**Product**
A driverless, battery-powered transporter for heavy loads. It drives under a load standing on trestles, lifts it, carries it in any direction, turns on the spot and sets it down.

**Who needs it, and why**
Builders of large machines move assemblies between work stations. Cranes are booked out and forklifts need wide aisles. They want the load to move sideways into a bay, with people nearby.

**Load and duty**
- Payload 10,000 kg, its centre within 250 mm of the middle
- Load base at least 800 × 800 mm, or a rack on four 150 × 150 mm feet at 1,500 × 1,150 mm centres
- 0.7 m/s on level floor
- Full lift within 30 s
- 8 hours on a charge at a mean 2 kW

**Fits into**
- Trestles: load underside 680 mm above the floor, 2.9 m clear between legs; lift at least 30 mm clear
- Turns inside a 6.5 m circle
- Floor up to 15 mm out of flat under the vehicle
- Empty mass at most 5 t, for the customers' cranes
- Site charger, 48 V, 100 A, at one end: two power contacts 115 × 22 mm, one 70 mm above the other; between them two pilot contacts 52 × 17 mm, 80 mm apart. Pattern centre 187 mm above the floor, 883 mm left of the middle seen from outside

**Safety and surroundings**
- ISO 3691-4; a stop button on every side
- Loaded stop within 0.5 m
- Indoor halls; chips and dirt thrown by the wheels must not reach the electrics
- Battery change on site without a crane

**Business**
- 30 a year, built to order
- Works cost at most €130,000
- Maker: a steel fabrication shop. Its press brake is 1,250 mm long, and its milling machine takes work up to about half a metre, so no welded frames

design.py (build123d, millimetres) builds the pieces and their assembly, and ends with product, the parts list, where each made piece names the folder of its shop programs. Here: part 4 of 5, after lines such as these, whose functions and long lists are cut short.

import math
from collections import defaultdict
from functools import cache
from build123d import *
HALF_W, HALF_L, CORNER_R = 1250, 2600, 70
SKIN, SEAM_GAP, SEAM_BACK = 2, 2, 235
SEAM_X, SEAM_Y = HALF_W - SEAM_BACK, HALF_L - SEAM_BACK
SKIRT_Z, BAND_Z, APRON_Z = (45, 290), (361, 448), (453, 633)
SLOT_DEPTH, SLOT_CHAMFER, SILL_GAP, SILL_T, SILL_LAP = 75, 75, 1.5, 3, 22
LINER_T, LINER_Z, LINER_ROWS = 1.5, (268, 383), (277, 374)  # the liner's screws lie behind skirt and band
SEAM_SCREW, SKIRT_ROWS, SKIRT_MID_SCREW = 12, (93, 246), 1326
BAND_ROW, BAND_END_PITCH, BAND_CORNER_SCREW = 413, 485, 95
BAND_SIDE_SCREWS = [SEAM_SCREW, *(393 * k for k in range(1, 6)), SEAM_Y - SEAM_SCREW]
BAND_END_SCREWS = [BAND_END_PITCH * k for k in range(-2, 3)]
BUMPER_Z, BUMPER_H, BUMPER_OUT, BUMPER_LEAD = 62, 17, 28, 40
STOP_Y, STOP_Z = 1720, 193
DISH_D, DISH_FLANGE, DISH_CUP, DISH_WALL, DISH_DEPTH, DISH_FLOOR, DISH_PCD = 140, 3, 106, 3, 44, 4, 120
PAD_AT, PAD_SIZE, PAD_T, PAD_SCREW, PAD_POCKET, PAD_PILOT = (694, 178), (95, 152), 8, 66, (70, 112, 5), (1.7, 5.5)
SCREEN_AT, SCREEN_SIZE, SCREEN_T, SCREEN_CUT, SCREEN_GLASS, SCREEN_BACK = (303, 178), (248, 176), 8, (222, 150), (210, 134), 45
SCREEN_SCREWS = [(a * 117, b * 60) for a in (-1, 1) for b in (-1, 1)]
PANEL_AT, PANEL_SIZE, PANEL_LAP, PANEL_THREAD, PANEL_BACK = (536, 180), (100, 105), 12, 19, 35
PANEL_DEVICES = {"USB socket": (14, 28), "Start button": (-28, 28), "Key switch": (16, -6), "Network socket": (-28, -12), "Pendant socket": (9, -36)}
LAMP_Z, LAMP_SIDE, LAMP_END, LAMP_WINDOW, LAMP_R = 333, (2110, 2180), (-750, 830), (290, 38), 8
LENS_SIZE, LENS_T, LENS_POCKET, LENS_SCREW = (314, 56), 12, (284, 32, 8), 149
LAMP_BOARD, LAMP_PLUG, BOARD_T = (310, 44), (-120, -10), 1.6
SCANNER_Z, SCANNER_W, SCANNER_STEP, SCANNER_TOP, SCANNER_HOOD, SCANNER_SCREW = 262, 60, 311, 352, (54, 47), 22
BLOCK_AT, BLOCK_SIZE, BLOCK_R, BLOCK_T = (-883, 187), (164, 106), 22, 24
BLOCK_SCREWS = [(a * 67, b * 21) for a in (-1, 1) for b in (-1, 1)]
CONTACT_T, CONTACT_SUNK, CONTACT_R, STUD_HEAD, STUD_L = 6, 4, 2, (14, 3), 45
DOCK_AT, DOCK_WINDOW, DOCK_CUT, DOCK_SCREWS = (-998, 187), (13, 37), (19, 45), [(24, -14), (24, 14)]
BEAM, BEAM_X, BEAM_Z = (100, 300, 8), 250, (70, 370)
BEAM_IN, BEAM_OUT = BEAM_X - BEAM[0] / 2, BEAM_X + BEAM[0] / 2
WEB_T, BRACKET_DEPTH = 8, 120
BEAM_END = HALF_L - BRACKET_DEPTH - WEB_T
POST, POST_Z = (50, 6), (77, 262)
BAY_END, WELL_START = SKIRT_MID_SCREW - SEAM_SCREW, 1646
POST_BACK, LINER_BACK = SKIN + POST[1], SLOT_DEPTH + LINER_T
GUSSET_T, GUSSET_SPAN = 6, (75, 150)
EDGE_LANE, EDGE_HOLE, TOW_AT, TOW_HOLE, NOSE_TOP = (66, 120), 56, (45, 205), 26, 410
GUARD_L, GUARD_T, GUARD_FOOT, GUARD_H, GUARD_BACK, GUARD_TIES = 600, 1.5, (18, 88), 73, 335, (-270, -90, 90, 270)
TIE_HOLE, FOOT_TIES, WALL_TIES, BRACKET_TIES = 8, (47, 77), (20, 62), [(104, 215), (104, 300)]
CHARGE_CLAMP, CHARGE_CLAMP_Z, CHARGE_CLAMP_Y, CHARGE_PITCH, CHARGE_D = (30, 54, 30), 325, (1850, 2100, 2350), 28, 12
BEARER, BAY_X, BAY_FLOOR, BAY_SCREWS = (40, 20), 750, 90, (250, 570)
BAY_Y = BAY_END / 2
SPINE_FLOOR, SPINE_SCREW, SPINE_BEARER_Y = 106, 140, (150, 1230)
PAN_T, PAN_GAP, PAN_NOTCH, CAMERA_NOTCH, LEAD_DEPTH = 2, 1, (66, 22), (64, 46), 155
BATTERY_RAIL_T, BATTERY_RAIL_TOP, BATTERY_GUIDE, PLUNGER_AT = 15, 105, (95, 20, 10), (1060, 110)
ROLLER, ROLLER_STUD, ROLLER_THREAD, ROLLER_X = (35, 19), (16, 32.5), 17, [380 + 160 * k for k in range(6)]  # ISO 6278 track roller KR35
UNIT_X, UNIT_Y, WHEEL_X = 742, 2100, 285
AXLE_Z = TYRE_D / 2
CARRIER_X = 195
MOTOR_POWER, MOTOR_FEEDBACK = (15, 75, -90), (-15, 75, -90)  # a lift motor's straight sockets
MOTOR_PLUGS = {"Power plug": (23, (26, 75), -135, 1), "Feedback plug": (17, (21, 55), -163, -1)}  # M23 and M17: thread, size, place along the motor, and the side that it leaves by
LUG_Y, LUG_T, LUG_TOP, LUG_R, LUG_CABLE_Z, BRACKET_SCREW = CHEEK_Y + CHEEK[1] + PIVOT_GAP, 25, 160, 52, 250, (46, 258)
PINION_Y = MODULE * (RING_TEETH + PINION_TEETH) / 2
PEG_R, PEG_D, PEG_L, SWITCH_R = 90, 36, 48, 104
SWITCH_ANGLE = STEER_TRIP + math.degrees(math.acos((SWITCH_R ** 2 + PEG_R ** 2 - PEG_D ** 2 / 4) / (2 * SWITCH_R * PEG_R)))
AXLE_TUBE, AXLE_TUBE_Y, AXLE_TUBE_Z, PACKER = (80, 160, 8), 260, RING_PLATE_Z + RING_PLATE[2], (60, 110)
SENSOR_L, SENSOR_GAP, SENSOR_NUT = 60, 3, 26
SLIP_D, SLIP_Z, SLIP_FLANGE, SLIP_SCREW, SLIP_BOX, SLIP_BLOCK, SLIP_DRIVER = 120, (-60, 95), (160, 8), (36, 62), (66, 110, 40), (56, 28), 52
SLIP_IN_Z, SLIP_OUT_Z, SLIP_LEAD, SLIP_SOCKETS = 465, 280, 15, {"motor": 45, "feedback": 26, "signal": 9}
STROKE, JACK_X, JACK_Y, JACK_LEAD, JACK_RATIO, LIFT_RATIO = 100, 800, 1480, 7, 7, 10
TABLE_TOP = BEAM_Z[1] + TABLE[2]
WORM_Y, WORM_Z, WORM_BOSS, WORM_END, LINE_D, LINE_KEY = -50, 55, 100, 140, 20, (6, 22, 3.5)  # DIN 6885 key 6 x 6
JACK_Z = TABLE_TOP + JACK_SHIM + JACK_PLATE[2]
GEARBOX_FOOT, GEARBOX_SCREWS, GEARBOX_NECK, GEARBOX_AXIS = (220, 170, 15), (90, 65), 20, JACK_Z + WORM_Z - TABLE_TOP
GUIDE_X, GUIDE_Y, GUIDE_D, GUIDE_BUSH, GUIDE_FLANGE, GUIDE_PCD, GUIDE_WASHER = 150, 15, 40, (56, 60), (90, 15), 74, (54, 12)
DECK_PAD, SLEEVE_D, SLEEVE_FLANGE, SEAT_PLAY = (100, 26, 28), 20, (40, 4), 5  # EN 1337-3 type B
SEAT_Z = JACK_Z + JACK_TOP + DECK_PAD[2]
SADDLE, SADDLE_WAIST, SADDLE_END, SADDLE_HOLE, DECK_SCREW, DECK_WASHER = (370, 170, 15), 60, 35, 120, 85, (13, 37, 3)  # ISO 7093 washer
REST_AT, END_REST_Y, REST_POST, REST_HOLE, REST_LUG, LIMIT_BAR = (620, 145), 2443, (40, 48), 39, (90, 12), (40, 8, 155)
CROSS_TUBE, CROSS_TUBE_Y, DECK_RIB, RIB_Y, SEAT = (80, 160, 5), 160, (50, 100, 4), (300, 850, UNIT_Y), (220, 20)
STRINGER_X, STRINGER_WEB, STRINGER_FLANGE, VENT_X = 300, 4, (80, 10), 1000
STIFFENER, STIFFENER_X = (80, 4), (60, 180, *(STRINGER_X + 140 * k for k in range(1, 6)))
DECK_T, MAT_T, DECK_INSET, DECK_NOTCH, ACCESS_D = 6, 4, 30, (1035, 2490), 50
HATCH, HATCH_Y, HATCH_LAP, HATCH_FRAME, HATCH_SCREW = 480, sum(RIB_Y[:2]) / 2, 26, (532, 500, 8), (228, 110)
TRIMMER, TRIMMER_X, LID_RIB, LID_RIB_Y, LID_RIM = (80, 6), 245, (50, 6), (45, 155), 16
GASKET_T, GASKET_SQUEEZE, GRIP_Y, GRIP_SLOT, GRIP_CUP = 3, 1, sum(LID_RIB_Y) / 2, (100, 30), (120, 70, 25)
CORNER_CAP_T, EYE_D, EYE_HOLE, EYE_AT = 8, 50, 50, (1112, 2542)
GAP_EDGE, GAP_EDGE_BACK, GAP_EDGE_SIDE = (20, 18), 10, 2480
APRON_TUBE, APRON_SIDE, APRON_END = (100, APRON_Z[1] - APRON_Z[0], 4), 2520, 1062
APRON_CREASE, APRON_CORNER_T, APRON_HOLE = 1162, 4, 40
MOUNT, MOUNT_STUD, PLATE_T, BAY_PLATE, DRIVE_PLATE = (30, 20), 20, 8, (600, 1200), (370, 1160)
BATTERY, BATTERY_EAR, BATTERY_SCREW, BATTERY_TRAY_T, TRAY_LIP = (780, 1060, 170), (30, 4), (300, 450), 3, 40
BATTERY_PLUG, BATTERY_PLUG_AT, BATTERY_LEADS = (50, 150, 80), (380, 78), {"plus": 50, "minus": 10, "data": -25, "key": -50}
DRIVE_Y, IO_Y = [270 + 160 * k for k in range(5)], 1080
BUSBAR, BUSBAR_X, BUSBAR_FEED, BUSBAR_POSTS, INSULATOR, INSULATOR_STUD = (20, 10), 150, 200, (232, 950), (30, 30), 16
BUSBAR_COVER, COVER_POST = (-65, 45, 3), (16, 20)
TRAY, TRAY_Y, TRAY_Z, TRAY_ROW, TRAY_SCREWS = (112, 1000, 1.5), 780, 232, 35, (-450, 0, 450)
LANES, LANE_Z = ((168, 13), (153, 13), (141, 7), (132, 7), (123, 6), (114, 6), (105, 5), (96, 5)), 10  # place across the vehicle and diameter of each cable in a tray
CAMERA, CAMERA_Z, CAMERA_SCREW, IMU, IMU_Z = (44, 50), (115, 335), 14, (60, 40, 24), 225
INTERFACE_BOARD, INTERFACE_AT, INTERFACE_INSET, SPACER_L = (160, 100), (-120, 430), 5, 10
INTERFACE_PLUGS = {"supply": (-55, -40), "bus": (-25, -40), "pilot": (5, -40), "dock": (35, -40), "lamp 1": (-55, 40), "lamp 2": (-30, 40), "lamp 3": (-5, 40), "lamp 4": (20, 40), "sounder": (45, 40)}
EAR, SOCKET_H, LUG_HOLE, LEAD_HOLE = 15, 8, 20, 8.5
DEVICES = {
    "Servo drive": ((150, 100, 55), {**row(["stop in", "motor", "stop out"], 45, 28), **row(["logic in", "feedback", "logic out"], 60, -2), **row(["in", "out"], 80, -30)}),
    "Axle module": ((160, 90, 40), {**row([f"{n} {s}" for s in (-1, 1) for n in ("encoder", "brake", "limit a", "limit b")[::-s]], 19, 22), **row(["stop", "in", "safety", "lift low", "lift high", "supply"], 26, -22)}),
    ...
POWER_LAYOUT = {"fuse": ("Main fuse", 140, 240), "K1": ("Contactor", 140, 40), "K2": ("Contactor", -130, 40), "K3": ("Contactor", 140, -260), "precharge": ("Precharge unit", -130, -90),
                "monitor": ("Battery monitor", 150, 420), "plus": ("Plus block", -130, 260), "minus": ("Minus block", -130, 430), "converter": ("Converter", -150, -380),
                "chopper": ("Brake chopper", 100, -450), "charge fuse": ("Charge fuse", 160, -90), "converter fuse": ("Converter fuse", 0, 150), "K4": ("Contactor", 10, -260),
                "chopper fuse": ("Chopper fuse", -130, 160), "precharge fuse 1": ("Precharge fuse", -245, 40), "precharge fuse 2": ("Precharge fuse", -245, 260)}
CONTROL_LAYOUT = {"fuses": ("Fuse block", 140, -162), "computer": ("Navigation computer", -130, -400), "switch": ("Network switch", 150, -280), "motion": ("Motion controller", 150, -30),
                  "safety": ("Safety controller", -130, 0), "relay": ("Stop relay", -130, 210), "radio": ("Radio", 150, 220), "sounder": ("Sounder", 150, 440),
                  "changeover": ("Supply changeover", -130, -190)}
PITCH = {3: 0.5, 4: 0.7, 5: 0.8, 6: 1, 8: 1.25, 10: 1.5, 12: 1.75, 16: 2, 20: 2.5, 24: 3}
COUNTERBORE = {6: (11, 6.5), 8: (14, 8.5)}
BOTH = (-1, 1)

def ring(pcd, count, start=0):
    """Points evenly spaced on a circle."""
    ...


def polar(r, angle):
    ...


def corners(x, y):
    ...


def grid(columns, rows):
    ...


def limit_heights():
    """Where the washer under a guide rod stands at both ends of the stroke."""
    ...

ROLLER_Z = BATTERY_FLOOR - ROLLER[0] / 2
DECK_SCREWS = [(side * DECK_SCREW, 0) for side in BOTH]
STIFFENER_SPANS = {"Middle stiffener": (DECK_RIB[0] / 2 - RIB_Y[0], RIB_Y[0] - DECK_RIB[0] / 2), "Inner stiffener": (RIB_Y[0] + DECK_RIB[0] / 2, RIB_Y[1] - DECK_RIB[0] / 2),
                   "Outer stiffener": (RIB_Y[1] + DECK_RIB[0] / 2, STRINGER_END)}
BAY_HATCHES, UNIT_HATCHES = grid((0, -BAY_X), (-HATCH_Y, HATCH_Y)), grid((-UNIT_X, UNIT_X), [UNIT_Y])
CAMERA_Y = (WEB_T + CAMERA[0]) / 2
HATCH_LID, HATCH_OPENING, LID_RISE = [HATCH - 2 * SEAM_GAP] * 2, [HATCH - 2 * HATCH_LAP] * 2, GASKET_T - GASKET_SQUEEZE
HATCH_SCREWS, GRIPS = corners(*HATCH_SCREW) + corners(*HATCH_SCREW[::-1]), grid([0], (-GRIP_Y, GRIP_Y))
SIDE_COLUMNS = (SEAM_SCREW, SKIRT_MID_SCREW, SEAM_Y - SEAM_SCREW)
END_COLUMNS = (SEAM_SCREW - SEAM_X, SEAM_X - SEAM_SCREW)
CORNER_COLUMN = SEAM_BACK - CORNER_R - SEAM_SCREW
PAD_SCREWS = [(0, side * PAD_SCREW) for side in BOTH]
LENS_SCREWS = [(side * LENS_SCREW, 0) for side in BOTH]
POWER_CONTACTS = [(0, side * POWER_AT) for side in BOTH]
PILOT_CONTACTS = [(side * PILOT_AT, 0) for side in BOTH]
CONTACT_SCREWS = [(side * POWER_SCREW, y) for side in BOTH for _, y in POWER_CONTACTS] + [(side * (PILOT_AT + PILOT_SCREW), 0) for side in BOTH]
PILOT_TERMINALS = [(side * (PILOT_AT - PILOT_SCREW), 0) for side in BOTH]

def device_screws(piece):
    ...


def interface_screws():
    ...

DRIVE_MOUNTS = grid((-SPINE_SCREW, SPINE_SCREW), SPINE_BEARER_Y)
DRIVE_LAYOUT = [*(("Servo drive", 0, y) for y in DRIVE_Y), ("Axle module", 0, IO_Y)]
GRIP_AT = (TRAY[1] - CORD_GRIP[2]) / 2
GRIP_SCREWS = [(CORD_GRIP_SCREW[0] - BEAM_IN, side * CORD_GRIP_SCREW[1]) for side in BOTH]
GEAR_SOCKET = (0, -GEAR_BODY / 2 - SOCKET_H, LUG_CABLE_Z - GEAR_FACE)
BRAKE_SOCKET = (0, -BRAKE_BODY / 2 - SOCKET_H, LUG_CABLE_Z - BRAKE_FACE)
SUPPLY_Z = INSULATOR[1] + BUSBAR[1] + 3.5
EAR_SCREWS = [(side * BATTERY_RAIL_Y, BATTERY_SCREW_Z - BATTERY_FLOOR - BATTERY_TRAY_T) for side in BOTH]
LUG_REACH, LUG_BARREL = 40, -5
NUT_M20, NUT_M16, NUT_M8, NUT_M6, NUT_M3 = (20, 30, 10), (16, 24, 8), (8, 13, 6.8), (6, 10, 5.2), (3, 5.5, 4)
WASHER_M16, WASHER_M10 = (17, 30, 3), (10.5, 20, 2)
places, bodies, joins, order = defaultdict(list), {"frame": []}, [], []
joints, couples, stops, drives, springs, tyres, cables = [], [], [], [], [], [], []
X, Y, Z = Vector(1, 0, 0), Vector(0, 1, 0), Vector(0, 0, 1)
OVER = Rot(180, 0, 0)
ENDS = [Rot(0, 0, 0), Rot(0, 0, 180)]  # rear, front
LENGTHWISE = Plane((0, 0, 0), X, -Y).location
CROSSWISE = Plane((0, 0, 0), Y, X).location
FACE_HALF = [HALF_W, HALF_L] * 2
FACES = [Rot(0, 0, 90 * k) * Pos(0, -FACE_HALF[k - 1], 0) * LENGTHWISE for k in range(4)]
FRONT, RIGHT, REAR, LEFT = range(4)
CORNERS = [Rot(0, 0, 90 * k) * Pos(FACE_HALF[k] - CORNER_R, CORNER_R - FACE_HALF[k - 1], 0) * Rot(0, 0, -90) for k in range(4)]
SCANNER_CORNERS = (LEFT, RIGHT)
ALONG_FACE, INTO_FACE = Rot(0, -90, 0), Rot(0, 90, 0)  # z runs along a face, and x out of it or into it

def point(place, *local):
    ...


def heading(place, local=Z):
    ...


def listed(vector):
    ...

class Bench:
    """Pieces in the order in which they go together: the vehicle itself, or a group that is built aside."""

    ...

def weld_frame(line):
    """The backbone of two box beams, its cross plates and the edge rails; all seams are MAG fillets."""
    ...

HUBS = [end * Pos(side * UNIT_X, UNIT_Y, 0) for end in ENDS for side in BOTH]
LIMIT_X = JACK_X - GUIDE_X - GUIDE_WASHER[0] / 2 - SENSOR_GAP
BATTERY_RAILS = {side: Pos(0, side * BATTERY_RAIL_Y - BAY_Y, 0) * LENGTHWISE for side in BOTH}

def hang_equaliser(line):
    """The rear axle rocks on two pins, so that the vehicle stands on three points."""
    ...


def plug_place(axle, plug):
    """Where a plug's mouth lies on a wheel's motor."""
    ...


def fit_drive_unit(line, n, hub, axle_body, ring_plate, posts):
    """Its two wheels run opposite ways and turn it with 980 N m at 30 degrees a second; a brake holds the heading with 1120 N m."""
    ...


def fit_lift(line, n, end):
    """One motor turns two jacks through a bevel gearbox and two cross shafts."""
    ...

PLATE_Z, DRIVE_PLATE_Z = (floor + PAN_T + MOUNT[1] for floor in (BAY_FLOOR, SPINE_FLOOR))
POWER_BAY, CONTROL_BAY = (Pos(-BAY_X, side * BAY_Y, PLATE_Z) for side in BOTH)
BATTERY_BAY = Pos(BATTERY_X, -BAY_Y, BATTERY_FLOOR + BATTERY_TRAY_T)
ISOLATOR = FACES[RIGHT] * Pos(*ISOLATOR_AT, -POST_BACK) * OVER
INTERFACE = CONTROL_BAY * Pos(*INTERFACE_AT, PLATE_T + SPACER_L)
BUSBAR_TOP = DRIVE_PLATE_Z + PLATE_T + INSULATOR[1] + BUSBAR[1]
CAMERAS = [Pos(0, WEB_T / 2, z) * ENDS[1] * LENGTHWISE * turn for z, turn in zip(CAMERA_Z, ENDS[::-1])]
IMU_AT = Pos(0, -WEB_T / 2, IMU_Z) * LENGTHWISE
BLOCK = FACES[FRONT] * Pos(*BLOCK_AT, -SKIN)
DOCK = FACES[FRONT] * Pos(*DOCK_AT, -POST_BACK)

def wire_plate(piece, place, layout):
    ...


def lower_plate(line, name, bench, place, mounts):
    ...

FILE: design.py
def fit_electrics(line):
    for piece, place in (("Inertial unit", IMU_AT), *(("Camera", camera) for camera in CAMERAS)):
        line.fit(piece, place, heading(place), 80)
        line.screws("ISO4762", 4, 16, place * OVER, [(side * CAMERA_SCREW, 0) for side in BOTH], WEB_T, travel=80)
    for n, end in enumerate(ENDS, 1):
        line.fit("Spine pan", end * Pos(0, 0, SPINE_FLOOR), Z, 320)
        place = end * Pos(0, 0, DRIVE_PLATE_Z)
        bench, top = wire_plate("Drive plate", place, DRIVE_LAYOUT)
        for x in (-BUSBAR_X, BUSBAR_X):
            bench.put([bench.copy("Insulator", top * Pos(x, y, 0)) for y in BUSBAR_POSTS], Z, 20)
            bench.put([bench.copy("Nut M6", place * Pos(x, y, 0) * OVER) for y in BUSBAR_POSTS], -Z, 20)
            bar = top * Pos(x, 0, INSULATOR[1])
            bench.fit("Busbar", bar, Z, 50)
            bench.screws("ISO4762", 6, 10, bar, grid([0], DRIVE_Y), BUSBAR[1])
            bench.screws("ISO4762", 8, 16, bar, [(0, BUSBAR_FEED)], BUSBAR[1])
            bench.put([bench.copy("Cover post", bar * Pos(0, y, BUSBAR[1])) for y in BUSBAR_POSTS], Z, 25)
            roof = bar * Pos(0, 0, BUSBAR[1] + COVER_POST[1] + BUSBAR_COVER[2] / 2)
            bench.fit("Busbar cover", roof * Rot(0, 180 * (x < 0), 0), Z, 30)
            bench.screws("ISO7380", 6, 10, roof, grid([0], BUSBAR_POSTS), BUSBAR_COVER[2] / 2)
        lower_plate(line, f"drive plate {n}", bench, place, DRIVE_MOUNTS)
    for end in ENDS:
        for side in BOTH:
            tray = end * Pos(BEAM_IN, side * TRAY_Y, TRAY_Z) * LENGTHWISE
            grip, bench = end * Pos(BEAM_IN, side * (TRAY_Y + GRIP_AT), TRAY_Z + TRAY[2]), Bench()
            name = bench.fit("Cable tray", tray)
            bench.fit("Cord grip", grip, Z, 60)
            bench.screws("ISO4762", 4, 12, grip * OVER, GRIP_SCREWS, TRAY[2])
            line.mount(f"tray {name}", bench, Z, 160)
            line.screws("ISO7380", 6, 10, tray * ALONG_FACE, [(z, TRAY_ROW) for z in TRAY_SCREWS], TRAY[2])
    for turn, side in ((ENDS[0], 1), (OVER, -1)):
        pan = line.fit("Bay pan", Pos(0, 0, BAY_FLOOR + PAN_T / 2) * turn, Z, 400)
        line.fit("Skirt bush", Pos(LEAD_DEPTH - HALF_W, side * BUMPER_LEAD, BAY_FLOOR + PAN_T), Z, 15, press=[pan])
    bench, _ = wire_plate("Power plate", POWER_BAY, POWER_LAYOUT.values())
    lower_plate(line, "power plate", bench, POWER_BAY, corners(*BAY_SCREWS))
    bench, _ = wire_plate("Control plate", CONTROL_BAY, CONTROL_LAYOUT.values())
    bench.put([bench.copy("Board spacer", INTERFACE * Pos(x, y, -SPACER_L)) for x, y in interface_screws()], Z, 20)
    bench.fit("Interface board", INTERFACE, Z, 80)
    bench.screws("ISO7380", 3, 6, INTERFACE, interface_screws(), BOARD_T)
    lower_plate(line, "control plate", bench, CONTROL_BAY, corners(*BAY_SCREWS))
    line.fit("Isolator", ISOLATOR, heading(ISOLATOR), 150)
    line.lowered(400)
    line.screws("ISO4762", 5, 8, ISOLATOR, device_screws("Isolator"), 3, travel=150)
    line.lowered(400)
    for side, rail in BATTERY_RAILS.items():
        inward = rail * Rot(0, 90 - 90 * side, 0)
        line.put([line.copy("Battery roller", inward * Pos(side * x, ROLLER_Z, BATTERY_RAIL_T / 2)) for x in ROLLER_X], heading(inward), 40)
        for piece, z in (("Washer M16", 0), ("Thin nut M16", WASHER_M16[2])):
            line.put([line.copy(piece, inward * Pos(side * x, ROLLER_Z, -BATTERY_RAIL_T / 2 - z) * OVER) for x in ROLLER_X], -heading(inward), 25)
    bench = Bench()  # to change the battery: one skirt off, plug out, two screws out; it rolls to the plunger's stop, and from there on to a cart
    bench.fit("Battery tray", BATTERY_BAY * Pos(0, 0, -BATTERY_TRAY_T) * CROSSWISE)
    bench.unit([("Battery", None), ("Battery plug", None)], BATTERY_BAY, Z, 50)
    bench.screws("ISO7380", 6, 10, BATTERY_BAY * OVER, corners(*BATTERY_SCREW), BATTERY_TRAY_T)
    line.mount("battery", bench, X, 950)
    line.screws("ISO4762", 8, 20, BATTERY_BAY * CROSSWISE, EAR_SCREWS, BATTERY[0] / 2 + BATTERY_EAR[1])
    line.fit("Battery plunger", BATTERY_RAILS[1] * Pos(*PLUNGER_AT, -BATTERY_RAIL_T / 2) * OVER, Y, 30)
    out, bench = heading(BLOCK), Bench()
    bench.fit("Charging block", BLOCK)
    floor = BLOCK * Pos(0, 0, BLOCK_T - CONTACT_SUNK)
    for x, y in POWER_CONTACTS:
        studded = Bench()
        contact = studded.fit("Power contact", floor * Pos(x, y, 0))
        studded.fit("Contact stud", floor * Pos(x, y, CONTACT_T - STUD_HEAD[1]), out, 55, solder=[contact])
        bench.mount(f"contact {contact}", studded, out, 55)
    bench.put([bench.copy("Pilot contact", floor * Pos(x, y, 0)) for x, y in PILOT_CONTACTS], out, 15)
    bench.screws("ISO10642", 3, 12, floor, CONTACT_SCREWS, CONTACT_T)
    bench.screws("ISO10642", 3, 35, floor, PILOT_TERMINALS, CONTACT_T)
    bench.put([bench.copy("Lock nut M3", BLOCK * Pos(x, y, 0) * OVER) for x, y in PILOT_TERMINALS], -out, 15)
    for piece, z in (("Nut M8", -NUT_M8[2]), ("Cable lug", -NUT_M8[2] - 3), ("Nut M8", -2 * NUT_M8[2] - 3)):
        bench.put([bench.copy(piece, BLOCK * Pos(x, y, z)) for x, y in POWER_CONTACTS], -out, 30)
    line.mount("charging block", bench, out, 40)
    line.screws("ISO4762", 6, 25, BLOCK, BLOCK_SCREWS, BLOCK_T - COUNTERBORE[6][1])
    line.fit("Docking sensor", DOCK, -out, 150)
    line.screws("ISO4762", 4, 8, DOCK * OVER, DOCK_SCREWS, 3, travel=150)


def sheet_at(face, hand, depth, thickness):
    """A flat cover whose outer face lies at that depth; turned over, it serves the other half of a side."""
    return face * (Pos(0, 0, -depth - thickness) if hand > 0 else Pos(0, 0, -depth) * Rot(0, 180, 0))


def covers():
    """Each straight cover: its face, and the way in which it runs from the face's middle."""
    return [(k, hand) for k in range(4) for hand in (BOTH if k % 2 else (1,))]


def lamps(k, hand):
    return [hand * LAMP_SIDE[hand < 0]] if k % 2 else LAMP_END


def fit_stop(bench, face, u):
    at, out = face * Pos(u, STOP_Z, 0), heading(face)
    bench.fit("Stop dish", at, out, 60)
    bench.screws("ISO10642", 3, 10, at, ring(DISH_PCD, 4), DISH_FLANGE)
    bench.put([bench.copy("Lock nut M3", at * Pos(x, y, -SKIN) * OVER) for x, y in ring(DISH_PCD, 4)], -out, 15)
    bench.fit("Stop button", at, out, 70)
    bench.fit("Stop contacts", at, -out, 30)


def fit_controls(bench, face, plate):
    out = heading(face)
    screen = face * Pos(-SCREEN_AT[0], SCREEN_AT[1], 0)
    bench.unit([("Touchscreen", None), ("Touchscreen glass", None)], screen, out, 60)
    bench.screws("ISO4762", 4, 8, screen * OVER, SCREEN_SCREWS, SKIN)
    for name, at in PANEL_DEVICES.items():
        bench.fit(name, plate * Pos(*at, 0), out, 45)
        bench.fit("Panel nut", plate * Pos(*at, -SKIN) * OVER, -out, 40)


SWITCH_PLATE = FACES[LEFT] * Pos(-PANEL_AT[0], PANEL_AT[1], -SKIN)
SKIRTS = {(FRONT, 1): "Front skirt", (REAR, 1): "Rear skirt", (LEFT, -1): "Screen skirt", (RIGHT, 1): "Isolator skirt"}


def fit_covers(line):
    for k, hand in covers():
        face, out, side = FACES[k], heading(FACES[k]), k % 2
        bench = Bench()
        sheet = bench.fit({1: "Scanner side liner", -1: "Plain side liner"}[hand] if side else "End liner", sheet_at(face, hand, SLOT_DEPTH, LINER_T))
        for u in lamps(k, hand):
            lens = face * Pos(u, LAMP_Z, -LINER_BACK)
            bench.fit("Lamp lens", lens, -out, 20, glue=[sheet])  # on foam tape, which lets the acrylic grow with heat
            bench.fit("Lamp board", lens * Pos(0, 0, -LENS_T - BOARD_T) * ENDS[u > 0], -out, 20)  # its plug toward the corner
            bench.screws("ISO7380", 3, 8, lens * OVER, LENS_SCREWS, LENS_T + BOARD_T)
        line.mount(f"liner {sheet}", bench, out, 120)
        line.screws("ISO7380", 5, 8, face, grid([hand * u for u in (SIDE_COLUMNS if side else END_COLUMNS)], LINER_ROWS), -SLOT_DEPTH)

    def corner_screws(k, columns, rows, depth):
        for on, way in ((k, 1), ((k + 1) % 4, -1)):
            line.screws("ISO7380", 5, 8, FACES[on], grid([way * (FACE_HALF[on] - CORNER_R - u) for u in columns], rows), -depth)

    for k, corner in enumerate(CORNERS):
        line.fit("Corner liner", corner, heading(corner, X + Y).normalized(), 200)
        corner_screws(k, [CORNER_COLUMN], LINER_ROWS, SLOT_DEPTH)
    for k in SCANNER_CORNERS:
        scanner = CORNERS[k] * Pos(0, 0, SCANNER_Z) * Rot(0, 0, 45)
        line.fit("Scanner", scanner, Z, 200)
        line.screws("ISO4762", 4, 12, scanner * OVER, [(0, side * SCANNER_SCREW) for side in BOTH], GUSSET_T)
    skirts = {}
    for k, hand in covers():
        face, out, side = FACES[k], heading(FACES[k]), k % 2
        middles = [hand * SEAM_Y / 4, hand * SEAM_Y * 3 / 4] if side else [-SEAM_X / 2, SEAM_X / 2]
        sills = lambda z: [face * Pos(u, z, -SKIN) * INTO_FACE for u in middles]
        bench = Bench()
        sheet = bench.fit("Side band" if side else "End band", sheet_at(face, hand, 0, SKIN))
        for piece, place in zip(["Side sill", "Side soffit" if hand > 0 else "Side sill"] if side else ["End sill", "End soffit"], sills(BAND_Z[0])):
            bench.fit(piece, place, -out, 20, weld=[sheet])
        line.mount(f"band {sheet}", bench, out, 100)
        line.screws("ISO7380", 5, 8, face, grid([hand * u for u in (BAND_SIDE_SCREWS if side else BAND_END_SCREWS)], [BAND_ROW]))
        bench, controls = Bench(), (k, hand) == (LEFT, -1)
        sheet = skirts[k, hand] = bench.fit(SKIRTS.get((k, hand), "Side skirt"), sheet_at(face, hand, 0, SKIN))
        for place in sills(SKIRT_Z[1]):
            bench.fit("Side sill" if side else "End sill", place * OVER, -out, 20, weld=[sheet])
        if controls:
            bench.fit("Switch plate", SWITCH_PLATE * Pos(0, 0, -SKIN), -out, 20, weld=[sheet])
            fit_controls(bench, face, SWITCH_PLATE)
        fit_stop(bench, face, hand * STOP_Y * side)
        if side:
            pad, aerial = face * Pos(hand * PAD_AT[0], PAD_AT[1], 0), Bench()
            bench.fit("Skirt bush", pad * Pos(0, 0, -SKIN) * OVER, -out, 15, press=[sheet])
            cover = aerial.fit("Aerial cover", pad)
            aerial.fit("Aerial", pad * Pos(0, 0, PAD_POCKET[2] - 2), -out, 15, glue=[cover])
            bench.mount(f"aerial {cover}", aerial, out, 20)
            bench.screws("TAPPING", 2.2, 6.5, pad * OVER, PAD_SCREWS, SKIN)
        line.mount(f"skirt {sheet}", bench, out, 130)
        line.screws("ISO7380", 5, 8, face, grid([hand * u for u in (SIDE_COLUMNS if side else END_COLUMNS)], SKIRT_ROWS))
    for k, corner in enumerate(CORNERS):
        out = heading(corner, X + Y).normalized()
        for piece, sill_, z, way, columns, rows in (("Band corner", "Corner sill", BAND_Z[0], -Z, [CORNER_COLUMN, BAND_CORNER_SCREW], [BAND_ROW]),
                                                    ("Skirt corner", "Scanner sill" if k in SCANNER_CORNERS else "Corner sill", SKIRT_Z[1] - SKIN, Z, [CORNER_COLUMN], SKIRT_ROWS)):
            bench = Bench()
            wall = bench.fit(piece, corner)
            bench.fit(sill_, corner * Pos(0, 0, z), way, 20, weld=[wall])
            line.mount(f"corner {wall}", bench, out, 200)
            corner_screws(k, columns, rows, 0)
        line.fit("Corner bumper", corner, out, 60, glue=[wall])
    for (k, hand), sheet in skirts.items():
        line.fit("Side bumper" if k % 2 else "End bumper", FACES[k] * Pos(hand * SEAM_Y / 2 * (k % 2), 0, 0) * ALONG_FACE, heading(FACES[k]), 30, glue=[sheet])


def fit_deck(line):
    deck, middle, top = Bench("deck"), sum(APRON_Z) / 2, APRON_Z[1]
    apron_at = lambda k: FACES[k] * Pos(0, middle, -APRON_TUBE[0] / 2) * ALONG_FACE
    left = deck.fit("Side apron", apron_at(LEFT))
    members = {}
    for end, way in zip(ENDS, (1, -1)):
        for piece, size, ys in (("Cross tube", CROSS_TUBE, (JACK_Y - CROSS_TUBE_Y, JACK_Y + CROSS_TUBE_Y)), ("Deck rib", DECK_RIB, RIB_Y)):
            for y in ys:
                members[way * y] = deck.fit(piece, end * Pos(0, y, top - size[1] / 2) * CROSSWISE, X, 30, weld=[left])
    sides = {-1: left, 1: deck.fit("Side apron", apron_at(RIGHT), X, 30, weld=members.values())}
    stringers, carried = [], [name for y, name in members.items() if abs(y) < JACK_Y]
    for x in (-STRINGER_X, STRINGER_X):
        stringers.append(deck.fit("Stringer web", Pos(x, 0, top) * CROSSWISE, -Z, 190, weld=carried))
        deck.fit("Stringer flange", Pos(x, 0, top - CROSS_TUBE[1]), -Z, 30, weld=[stringers[-1], *(members[side * (JACK_Y - CROSS_TUBE_Y)] for side in BOTH)])
    beside = lambda y: [members[nearest] for nearest in sorted(members, key=lambda at: abs(at - y))[:2]]
    stiffeners = defaultdict(list)  # by the plate that they carry: 0 is the middle one
    for piece, ends_ in STIFFENER_SPANS.items():
        for end in ENDS[:1 if sum(ends_) == 0 else 2]:
            y = point(end, 0, sum(ends_) / 2, 0).Y
            for x in (side * x for side in BOTH for x in STIFFENER_X):
                if not any(abs(x - a) < HATCH_FRAME[0] / 2 and y == b for a, b in BAY_HATCHES):
                    stiffeners[(y > RIB_Y[1]) - (y < -RIB_Y[1])].append(deck.fit(piece, Pos(x, 0, top) * end * CROSSWISE, Z, 100, weld=beside(y)))
    frames = []
    for x, y in BAY_HATCHES:
        trimmers = [deck.fit("Hatch trimmer", Pos(x + side * TRIMMER_X, y, top - HATCH_FRAME[2]) * CROSSWISE, Z, 100, weld=beside(y)) for side in BOTH]
        frames.append(deck.fit("Hatch frame", Pos(x, y, top - HATCH_FRAME[2]), Z, 30, weld=trimmers + beside(y)))
    seats = [Pos(a * JACK_X, b * JACK_Y, SEAT_Z) for a, b in corners(1, 1)]
    for seat in seats:
        deck.fit("Deck seat", seat, Z, 50, weld=[members[round(seat.position.Y) + side * CROSS_TUBE_Y] for side in BOTH])
    turned = {(1, 1): ENDS[0], (-1, -1): ENDS[1], (1, -1): OVER, (-1, 1): Rot(0, 180, 0)}
    crease = lambda a, b, z: Pos(a * APRON_CREASE, b * HALF_L, z) * turned[a, b]
    caps = {}
    for a, b in turned:
        caps[a, b] = [deck.fit("Corner cap", crease(a, b, middle + way * (APRON_TUBE[1] - CORNER_CAP_T) / 2), Z * way, 30, weld=[sides[a]]) for way in BOTH]
        deck.fit("Eye socket", Pos(a * EYE_AT[0], b * EYE_AT[1], top - CORNER_CAP_T), Y * b, 120, weld=caps[a, b])
    ends = {b: deck.fit("End apron", apron_at(k), Y * b, 130, weld=caps[-1, b] + caps[1, b]) for b, k in ((-1, FRONT), (1, REAR))}
    for a, b in turned:
        deck.fit("Apron corner", crease(a, b, middle), Y * b, 90, weld=[*caps[a, b], ends[b]])
    ribs = [name for y, name in members.items() if abs(y) <= RIB_Y[1]]
    plates = [deck.fit("Deck middle plate", Pos(0, 0, top), Z, 30, weld=[*sides.values(), *stringers, *ribs, *stiffeners[0], *frames])]
    hatches = [Pos(x, y, top) for x, y in BAY_HATCHES]
    for end, b in zip(ENDS, (1, -1)):
        lugs = [deck.fit("Rest lug", end * Pos(side * BEAM_X, HALF_L - APRON_TUBE[0] - REST_LUG[0] / 2, middle) * CROSSWISE, -Y * b, 30, weld=[ends[b]]) for side in BOTH]
        panel, under = Bench("deck"), [name for y, name in members.items() if b * y >= RIB_Y[1]]
        plates.append(panel.fit("Deck end plate", end * Pos(0, 0, top), weld=[*sides.values(), ends[b], *stringers, *under, *stiffeners[b], *lugs]))
        for x, y in UNIT_HATCHES:
            hatches.append(end * Pos(x, y, top))
            for turn in ENDS:
                panel.fit("Half frame", hatches[-1] * turn * Pos(0, 0, -HATCH_FRAME[2]), -Z, 20, weld=plates[-1:])
        deck.mount(f"panel {plates[-1]}", panel, Z, 30)
    # The gap under the aprons is guarded all round by a sensing edge, which a hand on the band meets 18 before the apron does
    for k, tube in enumerate((ends[-1], sides[1], ends[1], sides[-1])):
        deck.fit(("End gap edge", "Side gap edge")[k % 2], FACES[k] * Pos(0, APRON_Z[0], -GAP_EDGE_BACK) * ALONG_FACE, -Z, 30, glue=[tube])
    for a, b in turned:
        deck.fit("Corner gap edge", crease(a, b, APRON_Z[0] - GAP_EDGE[1] / 2), -Z, 30, glue=caps[a, b][:1])
    deck.fit("Camera window", Pos(0, CAMERA_Y, top + DECK_T), Z, 20, glue=plates[:1])
    for piece, turn, plate in zip(("Middle mat", "End mat", "End mat"), (ENDS[0], *ENDS), plates):
        deck.fit(piece, turn * Pos(0, 0, top + DECK_T), Z, 20, glue=[plate])
    line.mount("deck", deck, Z, 200)
    for seat in seats:
        line.put([line.copy("Deck washer", seat * Pos(x, y, SEAT[1]), "deck") for x, y in DECK_SCREWS], Z, 40)
        line.screws("ISO4762", 12, 40, seat, DECK_SCREWS, SEAT[1] + DECK_WASHER[2], "deck")
        line.fit("Deck sleeve", seat * Pos(0, 0, -DECK_PAD[2]), Z, 80, "deck")
        line.screws("ISO4762", 12, 70, seat, [(0, 0)], SEAT[1] + SLEEVE_FLANGE[1], "deck")
    for hatch in hatches:
        cover, underside = Bench("deck"), hatch * Pos(0, 0, LID_RISE)
        lid = cover.fit("Hatch lid", underside)
        for side, y in grid(BOTH, LID_RIB_Y):
            cover.fit("Lid rib", underside * Pos(0, side * y, 0) * LENGTHWISE, -Z, 20, weld=[lid])
        cover.fit("Lid rim", hatch, -Z, 60, weld=[lid])
        cover.fit("Hatch gasket", underside * Pos(0, 0, -GASKET_T), -Z, 60, glue=[lid])
        for x, y in GRIPS:
            cover.fit("Grip cup", underside * Pos(x, y, 0), -Z, 60, glue=[lid])
        cover.fit("Hatch mat", underside * Pos(0, 0, DECK_T), Z, 20, glue=[lid])
        line.mount(f"hatch {lid}", cover, Z, 80)
        line.screws("ISO10642", 6, 16, underside, HATCH_SCREWS, DECK_T, "deck")
    joints.append({"name": "lift", "type": "slide", "on": "frame", "moves": "deck", "at": [JACK_X - GUIDE_X, JACK_Y + GUIDE_Y, JACK_Z], "axis": [0, 0, 1], "range": [0, STROKE]})
    # On its eight rests the loaded deck comes down on the frame by 1 at the ends, and by 4.6 at most in the middle of a side; its gap edge has 25.
    stops.append({"joint": "lift", "at": 0, "between": [members[JACK_Y + CROSS_TUBE_Y], "Rest screw-1"]})


def assemble():
    line = Bench(steps=order)
    front_plates = weld_frame(line)
    ring_plates = hang_equaliser(line) + front_plates
    for n, (hub, plate) in enumerate(zip(HUBS, ring_plates), 1):
        fit_drive_unit(line, n, hub, "equaliser" if n <= 2 else "frame", *plate)
    motors = [fit_lift(line, n, end) for n, end in enumerate(ENDS, 1)]
    # Each motor gives 4.8 N m through 10:1 at 90 % to two jacks, 68 kN; a jack takes 17 N m for 27 kN, and bears 50 kN.
    drives.append({"joint": "lift", "by": motors[0], "rated": 136000, "peak": 200000, "speed": 5, "brake": True})
    fit_electrics(line)
    fit_covers(line)
    fit_deck(line)


# ---------------------------------------------------------------- cables
# They end in plugs or crimp lugs and are tied to trays, guards and brackets. Only the battery's and the wheel motors' plugs and the charging block's lugs are drawn
PLUS, MINUS, MOTOR_LEAD, FEEDBACK_LEAD, SIGNAL_LEAD, NETWORK_LEAD, STOP_LEAD = (f"{colour} rubber" for colour in ("red", "black", "orange", "green", "grey", "blue", "yellow"))
CROSSING = BEAM_Z[1] + 30  # cables that cross the main beams lie from here to 50 higher, under the stringers


def cable(d, finish, *route):
    """A cable along straight runs with round bends. A point of the route is on the frame, or is (body, point)."""
    nodes = [node if isinstance(node, tuple) else ("frame", node) for node in route]
    runs = [b[1] - a[1] for a, b in zip(nodes, nodes[1:])]
    turns = [0, *(math.tan(math.radians(a.get_angle(b)) / 2) for a, b in zip(runs, runs[1:])), 0]
    room = [(run.length - 2) / max(a + b, 1e-6) for run, a, b in zip(runs, turns, turns[1:])]
    through = [[nodes[0][0], listed(nodes[0][1]), listed(runs[0].normalized())]]
    for k, (body, corner) in enumerate(nodes[1:-1], 1):
        reach = min(5 * d, room[k - 1], room[k]) * turns[k]
        for way, run in ((-1, runs[k - 1]), (1, runs[k]))[:2 if reach > 0.5 else 1]:
            through.append([body, listed(corner + run.normalized() * way * reach), listed(run.normalized())])
    through.append([nodes[-1][0], listed(nodes[-1][1]), listed(runs[-1].normalized())])
    cables.append({"d": d, "finish": finish, "through": through})


def loop(d, finish, *ends):
    """A cable that hangs free between two bodies; each end is (body, point, heading)."""
    cables.append({"d": d, "finish": finish, "through": [[body, listed(p), listed(way)] for body, p, way in ends]})


def at_height(p, z):
    return Vector(p.X, p.Y, z)


def arch(d, finish, a, b, z):
    """From one upward socket to another."""
    cable(d, finish, a, at_height(a, z), at_height(b, z), b)


def socket_of(piece, place, name):
    size, sockets = DEVICES[piece]
    return point(place, *sockets[name], size[2] + SOCKET_H)


def socket(device, name):
    if device == "board":
        return point(INTERFACE, *INTERFACE_PLUGS[name], BOARD_T)
    bay, (piece, x, y) = (POWER_BAY, POWER_LAYOUT[device]) if device in POWER_LAYOUT else (CONTROL_BAY, CONTROL_LAYOUT[device])
    return socket_of(piece, bay * Pos(x, y, PLATE_T), name)


def drive_socket(end, k, name):
    piece, x, y = DRIVE_LAYOUT[k]
    return socket_of(piece, end * Pos(x, y, DRIVE_PLATE_Z + PLATE_T), name)


def battery_lead(name):
    return point(BATTERY_BAY, (BATTERY[0] + BATTERY_PLUG[0]) / 2, BATTERY_PLUG_AT[0] + BATTERY_LEADS[name], BATTERY_PLUG_AT[1] + BATTERY_PLUG[2])

def lay_power():
    for name, d, far, reach, z in (("in", 20, battery_lead("plus"), 150, CROSSING + 5), ("out", 20, socket("fuse", "in"), 220, CROSSING + 15),
                                   ("charge in", CHARGE_D, socket("K3", "out"), 290, CROSSING + 36), ("charge out", CHARGE_D, socket("charge fuse", "in"), 330, CROSSING + 36)):
        stud = socket_of("Isolator", ISOLATOR, name)
        cable(d, PLUS, stud, stud - X * reach, at_height(stud - X * reach, z), at_height(far, z), far)
    arch(20, MINUS, battery_lead("minus"), socket("monitor", "in"), CROSSING + 40)
    arch(6, SIGNAL_LEAD, battery_lead("data"), socket("monitor", "data"), CROSSING - 10)
    for a, b, z in (("fuse", "K1", 320), ("K1", "K2", 300), ("K2", "plus", 320)):
        arch(20, PLUS, socket(a, "out"), socket(b, "in"), z)
    arch(20, MINUS, socket("monitor", "out"), socket("minus", "in"), 300)
    for end, name in zip(ENDS, ("rear", "front")):
        # Each drive plate has its plus bar beside the drives' round sockets, so the front one has it on the vehicle's other side.
        for pole, finish, side, z in (("plus", PLUS, -1, CROSSING), ("minus", MINUS, 1, CROSSING + 20)):
            arch(16, finish, socket(pole, name), point(end, side * BUSBAR_X, BUSBAR_FEED, BUSBAR_TOP + 8), z)
            for y in DRIVE_Y:
                ends = (DEVICES["Servo drive"][0][0] / 2 + SOCKET_H, BUSBAR_X - 5)
                cable(6, finish, *(point(end, side * u, y, DRIVE_PLATE_Z + PLATE_T + SUPPLY_Z) for u in ends))
    # The charging cables lie in the front guard, and pass the wheel well in clamps on the main beam, above the tyres.
    for (x, y), finish, contactor, way in zip(POWER_CONTACTS, (MINUS, PLUS), ("K4", "K3"), BOTH):
        start, target = point(BLOCK, x + LUG_REACH, y, LUG_BARREL - NUT_M8[2] - 3), socket(contactor, "in")
        bed = Vector(start.X + 160 + 30 * way, sum(FOOT_TIES) / 2 - HALF_L - 7 * way, POST_Z[0] + GUARD_T + CHARGE_D / 2)
        turn = Vector(-BEAM_OUT - 28 + 7 * way, bed.Y, bed.Z)
        foot = Vector(turn.X, -BEAM_END + 20 - 14 * way, bed.Z)
        high = Vector(-BEAM_OUT - CHARGE_CLAMP[2] / 2, foot.Y, CHARGE_CLAMP_Z + way * CHARGE_PITCH / 2)
        rise, z = Vector(high.X, -WELL_START - 90 - 15 * way, high.Z), CROSSING + 8 + 8 * way
        cable(CHARGE_D, finish, start, start + X * 45, bed, turn, foot, high, rise, at_height(rise, z), Vector(high.X, -1200, z), at_height(target, z), target)
    arch(CHARGE_D, PLUS, socket("charge fuse", "out"), socket("fuse", "charge"), 260)
    arch(CHARGE_D, MINUS, socket("K4", "out"), socket("minus", "charge"), 375)
    for finish, a, b, z in ((PLUS, ("plus", "chopper"), ("chopper fuse", "in"), 235), (PLUS, ("chopper fuse", "out"), ("chopper", "plus"), 350), (MINUS, ("minus", "chopper"), ("chopper", "minus"), 362)):
        arch(9, finish, socket(*a), socket(*b), z)
    for finish, a, b, z in ((PLUS, ("fuse", "tap"), ("converter fuse", "in"), 230), (PLUS, ("converter fuse", "out"), ("converter", "plus"), 245), (MINUS, ("minus", "tap"), ("converter", "minus"), 338),
                            (PLUS, ("K2", "in"), ("precharge fuse 1", "in"), 250), (PLUS, ("precharge fuse 1", "out"), ("precharge", "in"), 225),
                            (PLUS, ("precharge", "out"), ("precharge fuse 2", "out"), 235), (PLUS, ("precharge fuse 2", "in"), ("plus", "tap"), 220)):
        arch(6, finish, socket(*a), socket(*b), z)
    arch(12, MINUS, socket("converter", "out"), socket("changeover", "converter"), CROSSING - 15)
    for name, z in (("main", 222), ("towing", 234)):
        arch(9, MINUS, socket("changeover", name), socket("fuses", name), z)


def lay_axle(n, end):
    """From the drives along the trays and through the cross plates, up between the axle tubes and out to each unit's slip ring."""
    axle, lane_z = ("equaliser", "frame")[n - 1], TRAY_Z + LANE_Z
    module = lambda name: drive_socket(end, 5, name)
    for side, number in zip(BOTH, (2 * n - 1, 2 * n)):
        hub, first, table, lanes = HUBS[number - 1], 1 + side, f"steer {number}", iter(LANES)

        def run(finish, source, over, riser, high, *tail):
            (x, d), y = next(lanes), abs(source.Y)
            lane = side * x
            cable(d, finish, source, at_height(source, over), point(end, lane, y + 7 * d + 20, over), point(end, lane, y + 14 * d + 50, lane_z), point(end, lane, UNIT_Y + riser, lane_z),
                  (axle, point(end, lane, UNIT_Y + riser, high)), *((axle, p) for p in tail))

        def to_slip_ring(finish, source, over, y):
            run(finish, source, over, y, SLIP_IN_Z, point(hub, -side * (SLIP_BOX[0] + SOCKET_H), y, SLIP_IN_Z))

        # Between slip ring and motor each lead lies in a flat loop over the motor, which gives the rocker its play.
        for plug, name, d, finish, over, bend in (("Power plug", "motor", 13, MOTOR_LEAD, 320, 42), ("Feedback plug", "feedback", 7, FEEDBACK_LEAD, 290, 27)):
            _, (_, length), _, leaves = MOTOR_PLUGS[plug]
            for k, (turn, way) in enumerate(zip(ENDS, (1, -1))):
                to_slip_ring(finish, drive_socket(end, first + k, name), over, way * SLIP_SOCKETS[name])
                place, rocker = plug_place(hub * turn * Pos(CARRIER_X, 0, AXLE_Z) * CROSSWISE, plug), f"rocker {number}"
                tail, along, out = point(place, 0, 0, length), heading(place), heading(hub * turn, X)
                loop(d, finish, (table, point(hub * turn, SLIP_BLOCK[0] / 2, leaves * SLIP_LEAD, SLIP_OUT_Z), out), (rocker, tail + (out * 2 + Z / 2) * bend, heading(hub * turn, Y * leaves)),
                     (rocker, tail + (out + along + Z / 8) * bend, -out), (rocker, tail, -along))
        for name, way, plug in (("encoder", -1, GEAR_SOCKET), ("brake", 1, BRAKE_SOCKET)):
            to_slip_ring(SIGNAL_LEAD, module(f"{name} {side}"), 275 + 5 * way, way * SLIP_SOCKETS["signal"])
            route = ((SLIP_BLOCK[0] / 2, SLIP_OUT_Z), (60, SLIP_OUT_Z), (120, LUG_CABLE_Z), (PINION_Y + plug[1], LUG_CABLE_Z))
            cable(6, SIGNAL_LEAD, *((table, point(hub, 0, way * y, z)) for y, z in route))
        for name, way in (("limit a", -1), ("limit b", 1)):
            switch, high = point(hub, *polar(SWITCH_R, way * SWITCH_ANGLE), AXLE_TUBE_Z - SENSOR_NUT + SENSOR_L), AXLE_TUBE_Z + SLIP_Z[1] + 10
            run(SIGNAL_LEAD, module(f"{name} {side}"), 293 + 4 * way, way * 75, high, at_height(switch, high), switch)
    motor = end * Pos(0, JACK_Y + WORM_Y, TABLE_TOP - GEARBOX_NECK) * ENDS[1]
    for plug, name, d, finish in ((MOTOR_POWER, "motor", 13, MOTOR_LEAD), (MOTOR_FEEDBACK, "feedback", 7, FEEDBACK_LEAD)):
        start, target = point(motor, *plug), drive_socket(end, 4, name)
        cable(d, finish, start, start - heading(end, Y) * 130, at_height(start - heading(end, Y) * 230, 340), at_height(target, 340), target)
    for z, name, reach in zip(limit_heights(), ("lift low", "lift high"), (60, 40)):
        plug = point(end, LIMIT_X - SENSOR_L, JACK_Y + GUIDE_Y, z)
        riser = plug - heading(end, X) * reach
        cable(5, SIGNAL_LEAD, plug, riser, at_height(riser, CROSSING), at_height(module(name), CROSSING), module(name))
    arch(6, NETWORK_LEAD, socket("motion", f"drives {n}"), drive_socket(end, 0, "in"), CROSSING + 8 * n)
    for k in range(5):
        arch(6, NETWORK_LEAD, drive_socket(end, k, "out"), drive_socket(end, k + 1, "in"), 240)
    arch(6, MINUS, socket("fuses", f"logic {n}"), drive_socket(end, 0, "logic in"), CROSSING + 4 + 8 * n)
    for k in range(4):
        arch(6, MINUS, drive_socket(end, k, "logic out"), drive_socket(end, k + 1, "logic in"), 225)
    arch(7, MINUS, socket("fuses", f"axle {n}"), module("supply"), CROSSING + 24 + 8 * n)
    arch(6, NETWORK_LEAD, socket("safety", f"axle {n}"), module("safety"), CROSSING + 32 + 7 * n)
    for name, k in (("wheels", 0), ("lift", 4)):
        arch(8, STOP_LEAD, socket("relay", f"{name} {n}"), drive_socket(end, k, "stop in"), CROSSING - 18 + 9 * n + 2 * k)
    for k in range(4):
        arch(8, STOP_LEAD, drive_socket(end, k, "stop out"), drive_socket(end, k + 1, "stop in") if k < 3 else module("stop"), 255)


def edge_run(lane, start, stop, way):
    """Behind the skirts from one (face, place along it) to another, anticlockwise if way is 1."""
    depth, z = EDGE_LANE[0] + 9 * (lane[0] - 1.5), EDGE_LANE[1] + 9 * (lane[1] - 1.5)
    k, route = start[0], [point(FACES[start[0]], start[1], z, -depth)]
    while k != stop[0]:
        route.append(point(FACES[k], way * (FACE_HALF[k] - depth), z, -depth))
        k = (k + way) % 4
    return [*route, point(FACES[k], stop[1], z, -depth)]


def from_controls(source, over, k, y, lane, stop, way):
    """From the control plate across to a long side, and down into its lane."""
    u = y if k == RIGHT else -y
    route = edge_run(lane, (k, u + 60 * way), stop, way)
    return [source, at_height(source, over), point(FACES[k], u, over, -150), point(FACES[k], u, route[0].Z, -150), *route]


def from_skirt(d, finish, place, target, over, depth=LEAD_DEPTH):
    """Inward from a fitting on a skirt, up and across to its socket."""
    inside = Vector(math.copysign(HALF_W - depth, place.X), place.Y, place.Z)
    cable(d, finish, place, inside, at_height(inside, over), at_height(target, over), target)


def lamp_drop(k, hand, link):
    """Where a lamp's lead leaves its lane, and its way up the corner's bracket and above the tyres to the plug; link is -1 for the feed and 1 for the lead to the twin lamp."""
    at = lambda u, z: point(FACES[k], hand * u, z, -BRACKET_DEPTH + 8)
    riser, lamp = FACE_HALF[k] - SEAM_BACK - 11 + 3 * link, max(hand * u for u in lamps(k, hand))
    u, z = lamp - LAMP_PLUG[0], LAMP_Z - hand * LAMP_PLUG[1] + 3 * link
    return (k, hand * (riser - 15)), [at(riser, BRACKET_TIES[0][1] - 25), at(riser, z), at(u, z), point(FACES[k], hand * u, z, -LINER_BACK - LENS_T - BOARD_T)]


def lay_signals():
    links = [("fuses", "switch", "switch", "supply"), ("fuses", "computer", "computer", "supply"), ("fuses", "motion", "motion", "supply"), ("fuses", "safety", "safety", "supply"),
             ("fuses", "board", "board", "supply"), ("switch", "computer", "computer", "net"), ("switch", "motion", "motion", "net"), ("switch", "radio", "radio", "net"),
             ("motion", "safety", "safety", "motion"), ("motion", "board", "board", "bus"), ("board", "sounder", "sounder", "in"), ("safety", "relay", "relay", "coils")]
    for k, (a, a_socket, b, b_socket) in enumerate(links):
        arch(5, MINUS if a == "fuses" else NETWORK_LEAD, socket(a, a_socket), socket(b, b_socket), 235 + 6 * k)
    arch(8, MINUS, socket("fuses", "relay"), socket("relay", "supply"), 310)
    links = [("safety", "coil 1", "K1", "coil"), ("safety", "coil 2", "K2", "coil"), ("safety", "coil 3", "K3", "coil"), ("safety", "coil 4", "K4", "coil"),
             ("safety", "chopper", "chopper", "fault"), ("motion", "precharge", "precharge", "coil"), ("motion", "monitor", "monitor", "bus")]
    for k, (a, a_socket, b, b_socket) in enumerate(links):
        arch(5, SIGNAL_LEAD, socket(a, a_socket), socket(b, b_socket), BEAM_Z[1] + 15 + 6 * k)
    for k, (place, depth, target) in enumerate(((CAMERAS[0], CAMERA[0], socket("switch", "camera 1")), (CAMERAS[1], CAMERA[0], socket("switch", "camera 2")), (IMU_AT, IMU[2], socket("computer", "imu")))):
        clear = point(place, 0, 0, depth + 45 - 12 * k)
        cable(5, NETWORK_LEAD, point(place, 0, 0, depth), clear, at_height(clear, CROSSING - 6 * k), at_height(target, CROSSING - 6 * k), target)
    back = lambda name: point(SWITCH_PLATE, *PANEL_DEVICES[name], -PANEL_BACK)
    for k, (name, device) in enumerate((("USB socket", "computer"), ("Start button", "safety"), ("Network socket", "switch"), ("Pendant socket", "motion"), ("Key switch", "safety"))):
        from_skirt(5, SIGNAL_LEAD, back(name) - Y * 4, socket(device, name), 309 + 6 * k)
    from_skirt(7, STOP_LEAD, back("Pendant socket") + Y * 4, socket("changeover", "outside"), 341)
    from_skirt(5, STOP_LEAD, back("Pendant socket") - Z * 6, socket("safety", "Pendant socket"), 303, LEAD_DEPTH + 8)
    from_skirt(5, SIGNAL_LEAD, back("Key switch") + Y * 4, battery_lead("key"), CROSSING + 28)
    for way, device in zip(BOTH, ("fuses", "computer")):
        from_skirt(6, MINUS, point(FACES[LEFT], 30 * way - SCREEN_AT[0], SCREEN_AT[1], -SCREEN_BACK), socket(device, "screen"), 352 + 4 * way)
    for n, (k, hand) in enumerate(((k, hand) for k, hand in covers() if k % 2), 1):
        from_skirt(5, MINUS, point(FACES[k], hand * PAD_AT[0], PAD_AT[1], PAD_POCKET[2] - 2), socket("radio", f"aerial {n}"), CROSSING + 6 * n, LINER_BACK + 14)
        from_skirt(5, SIGNAL_LEAD, point(FACES[k], hand * BUMPER_LEAD, BUMPER_Z, 0), socket("safety", f"edge {n}"), CROSSING + 10 + 6 * n)
    # A link across each seam carries a side edge's circuit on to its corner, and from one corner to the end edge.
    seams = [(k, hand * SEAM_Y) for k, hand in covers() if k % 2] + [(FRONT, SEAM_X), (REAR, SEAM_X)]
    for k, u in seams:
        cable(4, MINUS, *(point(FACES[k], u + way * SEAM_GAP, BUMPER_Z, BUMPER_OUT / 2) for way in BOTH))
    # The gap edges are linked likewise, and their lead hangs in a loop that gives the deck its stroke.
    edge_at = lambda k, u, depth=GAP_EDGE_BACK + GAP_EDGE[0] / 2: point(FACES[k], u, APRON_Z[0] - GAP_EDGE[1] / 2, -depth)
    for k, hand in grid(range(4), BOTH):
        seam = hand * ((APRON_END, GAP_EDGE_SIDE)[k % 2] + SEAM_GAP / 2)
        cable(4, MINUS, *(("deck", edge_at(k, seam + way * SEAM_GAP)) for way in BOTH))
    start, plug = edge_at(LEFT, -BAY_Y, GAP_EDGE_BACK + GAP_EDGE[0]), socket("safety", "gap edge")
    loop(5, SIGNAL_LEAD, ("deck", start, X), ("deck", start + X * 110, X), ("deck", start + X * 190 + Y * 80, Y), ("frame", at_height(plug + Y * 300, 330), -Z), ("frame", at_height(plug + Y * 60, 250), -Y), ("frame", plug, -Z))
    # Three stop buttons lie in series at each end, on two channels whose cores come back in the same cable. Neither chain crosses the battery's way out.
    under = lambda route: at_height(route[-1], STOP_Z - 15)
    for name, face, way, y in (("stop front", FRONT, 1, 760), ("stop rear", REAR, -1, 1120)):
        buttons = [(LEFT, way * STOP_Y), (face, 0), (RIGHT, -way * STOP_Y)]
        route = from_controls(socket("safety", name), 260, LEFT, y, (3, 0), (LEFT, way * (STOP_Y - 10)), way)
        cable(6, STOP_LEAD, *route, under(route))
        for (a, u), (b, v) in zip(buttons, buttons[1:]):
            route = edge_run((3, 0), (a, u + 10 * way), (b, v - 10 * way), way)
            cable(6, STOP_LEAD, under(route[::-1]), *route, under(route))
    for n, k in enumerate(SCANNER_CORNERS, 1):
        plug = point(CORNERS[k], 0, 0, SCANNER_Z - 12)
        for m, (device, finish) in enumerate((("safety", SIGNAL_LEAD), ("switch", NETWORK_LEAD))):
            route = from_controls(socket(device, f"scanner {n}"), (365, CROSSING + 30)[n - 1] + 7 * m, k, 800 + 20 * m, (m, 3), (k, SEAM_Y + 60), 1)
            beside = plug + heading(CORNERS[k], X) * (8 * m - 4)
            cable(6, finish, *route, at_height(beside, SCANNER_Z - 70), beside)
    for n, (k, hand) in enumerate(((k, hand) for k, hand in covers() if k % 2), 1):
        face, lane = (k + hand) % 4, (2, 1)
        side_feed, side_link, end_feed, end_link = (lamp_drop(on, way, link) for on, way in ((k, hand), (face, -hand)) for link in BOTH)
        if (k, hand) == (RIGHT, -1):  # this pair is fed round the charging end, clear of the battery
            cable(5, MINUS, *from_controls(socket("board", f"lamp {n}"), 270 + 6 * n, LEFT, 1020, (1, 1), end_feed[0], 1), *end_feed[1])
        else:
            over = (CROSSING + 10 if k == RIGHT else 270) + 6 * n
            cable(5, MINUS, *from_controls(socket("board", f"lamp {n}"), over, k, 1020 + 50 * heading(FACES[k], X * hand).Y, lane, side_feed[0], hand), *side_feed[1])
        cable(5, MINUS, *side_link[1][::-1], *edge_run(lane, side_link[0], end_link[0], hand), *end_link[1])
    sources = [(point(DOCK, 4, 0, -25), "dock"), *((point(BLOCK, x, y, BLOCK_T + CONTACT_T - CONTACT_SUNK - 35), "pilot") for x, y in PILOT_TERMINALS)]
    for m, (start, name) in enumerate(sources):
        route = from_controls(socket("board", name) + X * (5 * m - 7.5) * (m > 0), 300 + 6 * m, LEFT, 850 + 15 * m, (m, 2), (FRONT, start.X), 1)
        cable(4, SIGNAL_LEAD, *route, at_height(route[-1], start.Z), start)


def lay_cables():
    lay_power()
    for n, end in enumerate(ENDS, 1):
        lay_axle(n, end)
    lay_signals()


# ---------------------------------------------------------------- parts list
S355, S700, S235, DC01, GALVANISED = "structural steel S355", "structural steel S700MC", "mild steel S235", "steel DC01", "galvanised steel DX51D"
WHITE, SLOT_GREY, FRAME_GREY, UNIT_GREY, LIGHT_GREY = "#ecece8 paint", "#6e6e6c paint", "#3c4044 paint", "#50565c paint", "#c9cbcb paint"
MADE = [
    (S355, FRAME_GREY, "Main beam, Outrigger, Bulkhead, Edge bracket, Diaphragm, Centre plate, End plate, Lift table, Pivot plate, Axle tube, Axle packer, Ring plate, Beam lug, Stop post"),
    (S235, FRAME_GREY, "Rest post, Limit bar, Low side rail, Low end rail, Top side rail, Top end rail, Skirt post, Liner post, Charge bracket, Isolator bracket, Corner gusset, Scanner shelf"),
    (S235, FRAME_GREY, "Bay bearer, Spine bearer, Battery rail, Battery guide, Cable guard"),
    (S355, UNIT_GREY, "Turning plate, Rocker lug, Brake shelf, Carrier side, Carrier cheek, Saddle"),
    (S235, "zinc steel", "Gear bracket"),
    ("aluminium 5052-H32", "aluminium", "Power plate, Control plate, Drive plate, Bay pan, Spine pan"),
    (S355, "zinc steel", "Stop washer, Deck sleeve"),
    ("alloy steel 42CrMo4", "blackened steel", "Beam pin, Rocker pin, Spindle"),
    ("steel C45", "blackened steel", "Pinion, Brake pinion, Cross shaft"),
    (S355, LIGHT_GREY, "Wheel core, Drive cap"),
    (S355, "blackened steel", "Jack plate, Guide bush"),
    ("hardened shaft steel", "chrome", "Guide rod"),
    (S355, WHITE, "Side apron, End apron, Cross tube, Deck rib, Stringer web, Stringer flange, Deck seat, Deck middle plate, Deck end plate, Corner cap, Hatch frame, Half frame"),
    (S355, WHITE, "Middle stiffener, Inner stiffener, Outer stiffener, Hatch trimmer, Rest lug, Lid rim"),
    (S700, WHITE, "Hatch lid, Lid rib"),
    (S235, WHITE, "Apron corner, Eye socket, Side sill, End sill, Side soffit, End soffit"),
    ("rubber NBR", "black rubber", "Middle mat, End mat, Hatch mat"),
    ("foam", "black rubber", "Hatch gasket"),
    (DC01, WHITE, "Side skirt, Screen skirt, Isolator skirt, Front skirt, Rear skirt, Side band, End band, Skirt corner, Band corner, Corner sill, Scanner sill, Switch plate"),
    (DC01, SLOT_GREY, "Scanner side liner, Plain side liner, End liner, Corner liner"),
    ("acrylic", "#4d8dff plastic", "Lamp lens"),
    ("acrylic", "clear", "Camera window, Busbar cover"),
    ("acetal (POM)", "#f7b61c plastic", "Stop dish"),
    ("ABS", "#ecece8 plastic", "Aerial cover"),
    ("acetal (POM)", "black plastic", "Charging block"),
    ("brass C360", "gold", "Power contact, Pilot contact, Contact stud"),
    (GALVANISED, "zinc steel", "Cable tray, Battery tray, Beam shim, Rocker shim, Jack shim"),
    ("copper", "copper", "Busbar"),
    ("FR4", "green plastic", "Lamp board, Interface board"),
]


def threads(d, z0, z1, at=((0, 0),), male=False, pitch=None):
    return [{"male": male, "d": d, "pitch": pitch or PITCH[d], "from": [x, y, z0], "to": [x, y, z1]} for x, y in at]


def bought(name, finish, grams, *tapped, material="steel"):
    return {"bought": name, "finish": finish, "material": material, "grams": grams, **({"threads": sum(tapped, [])} if tapped else {})}
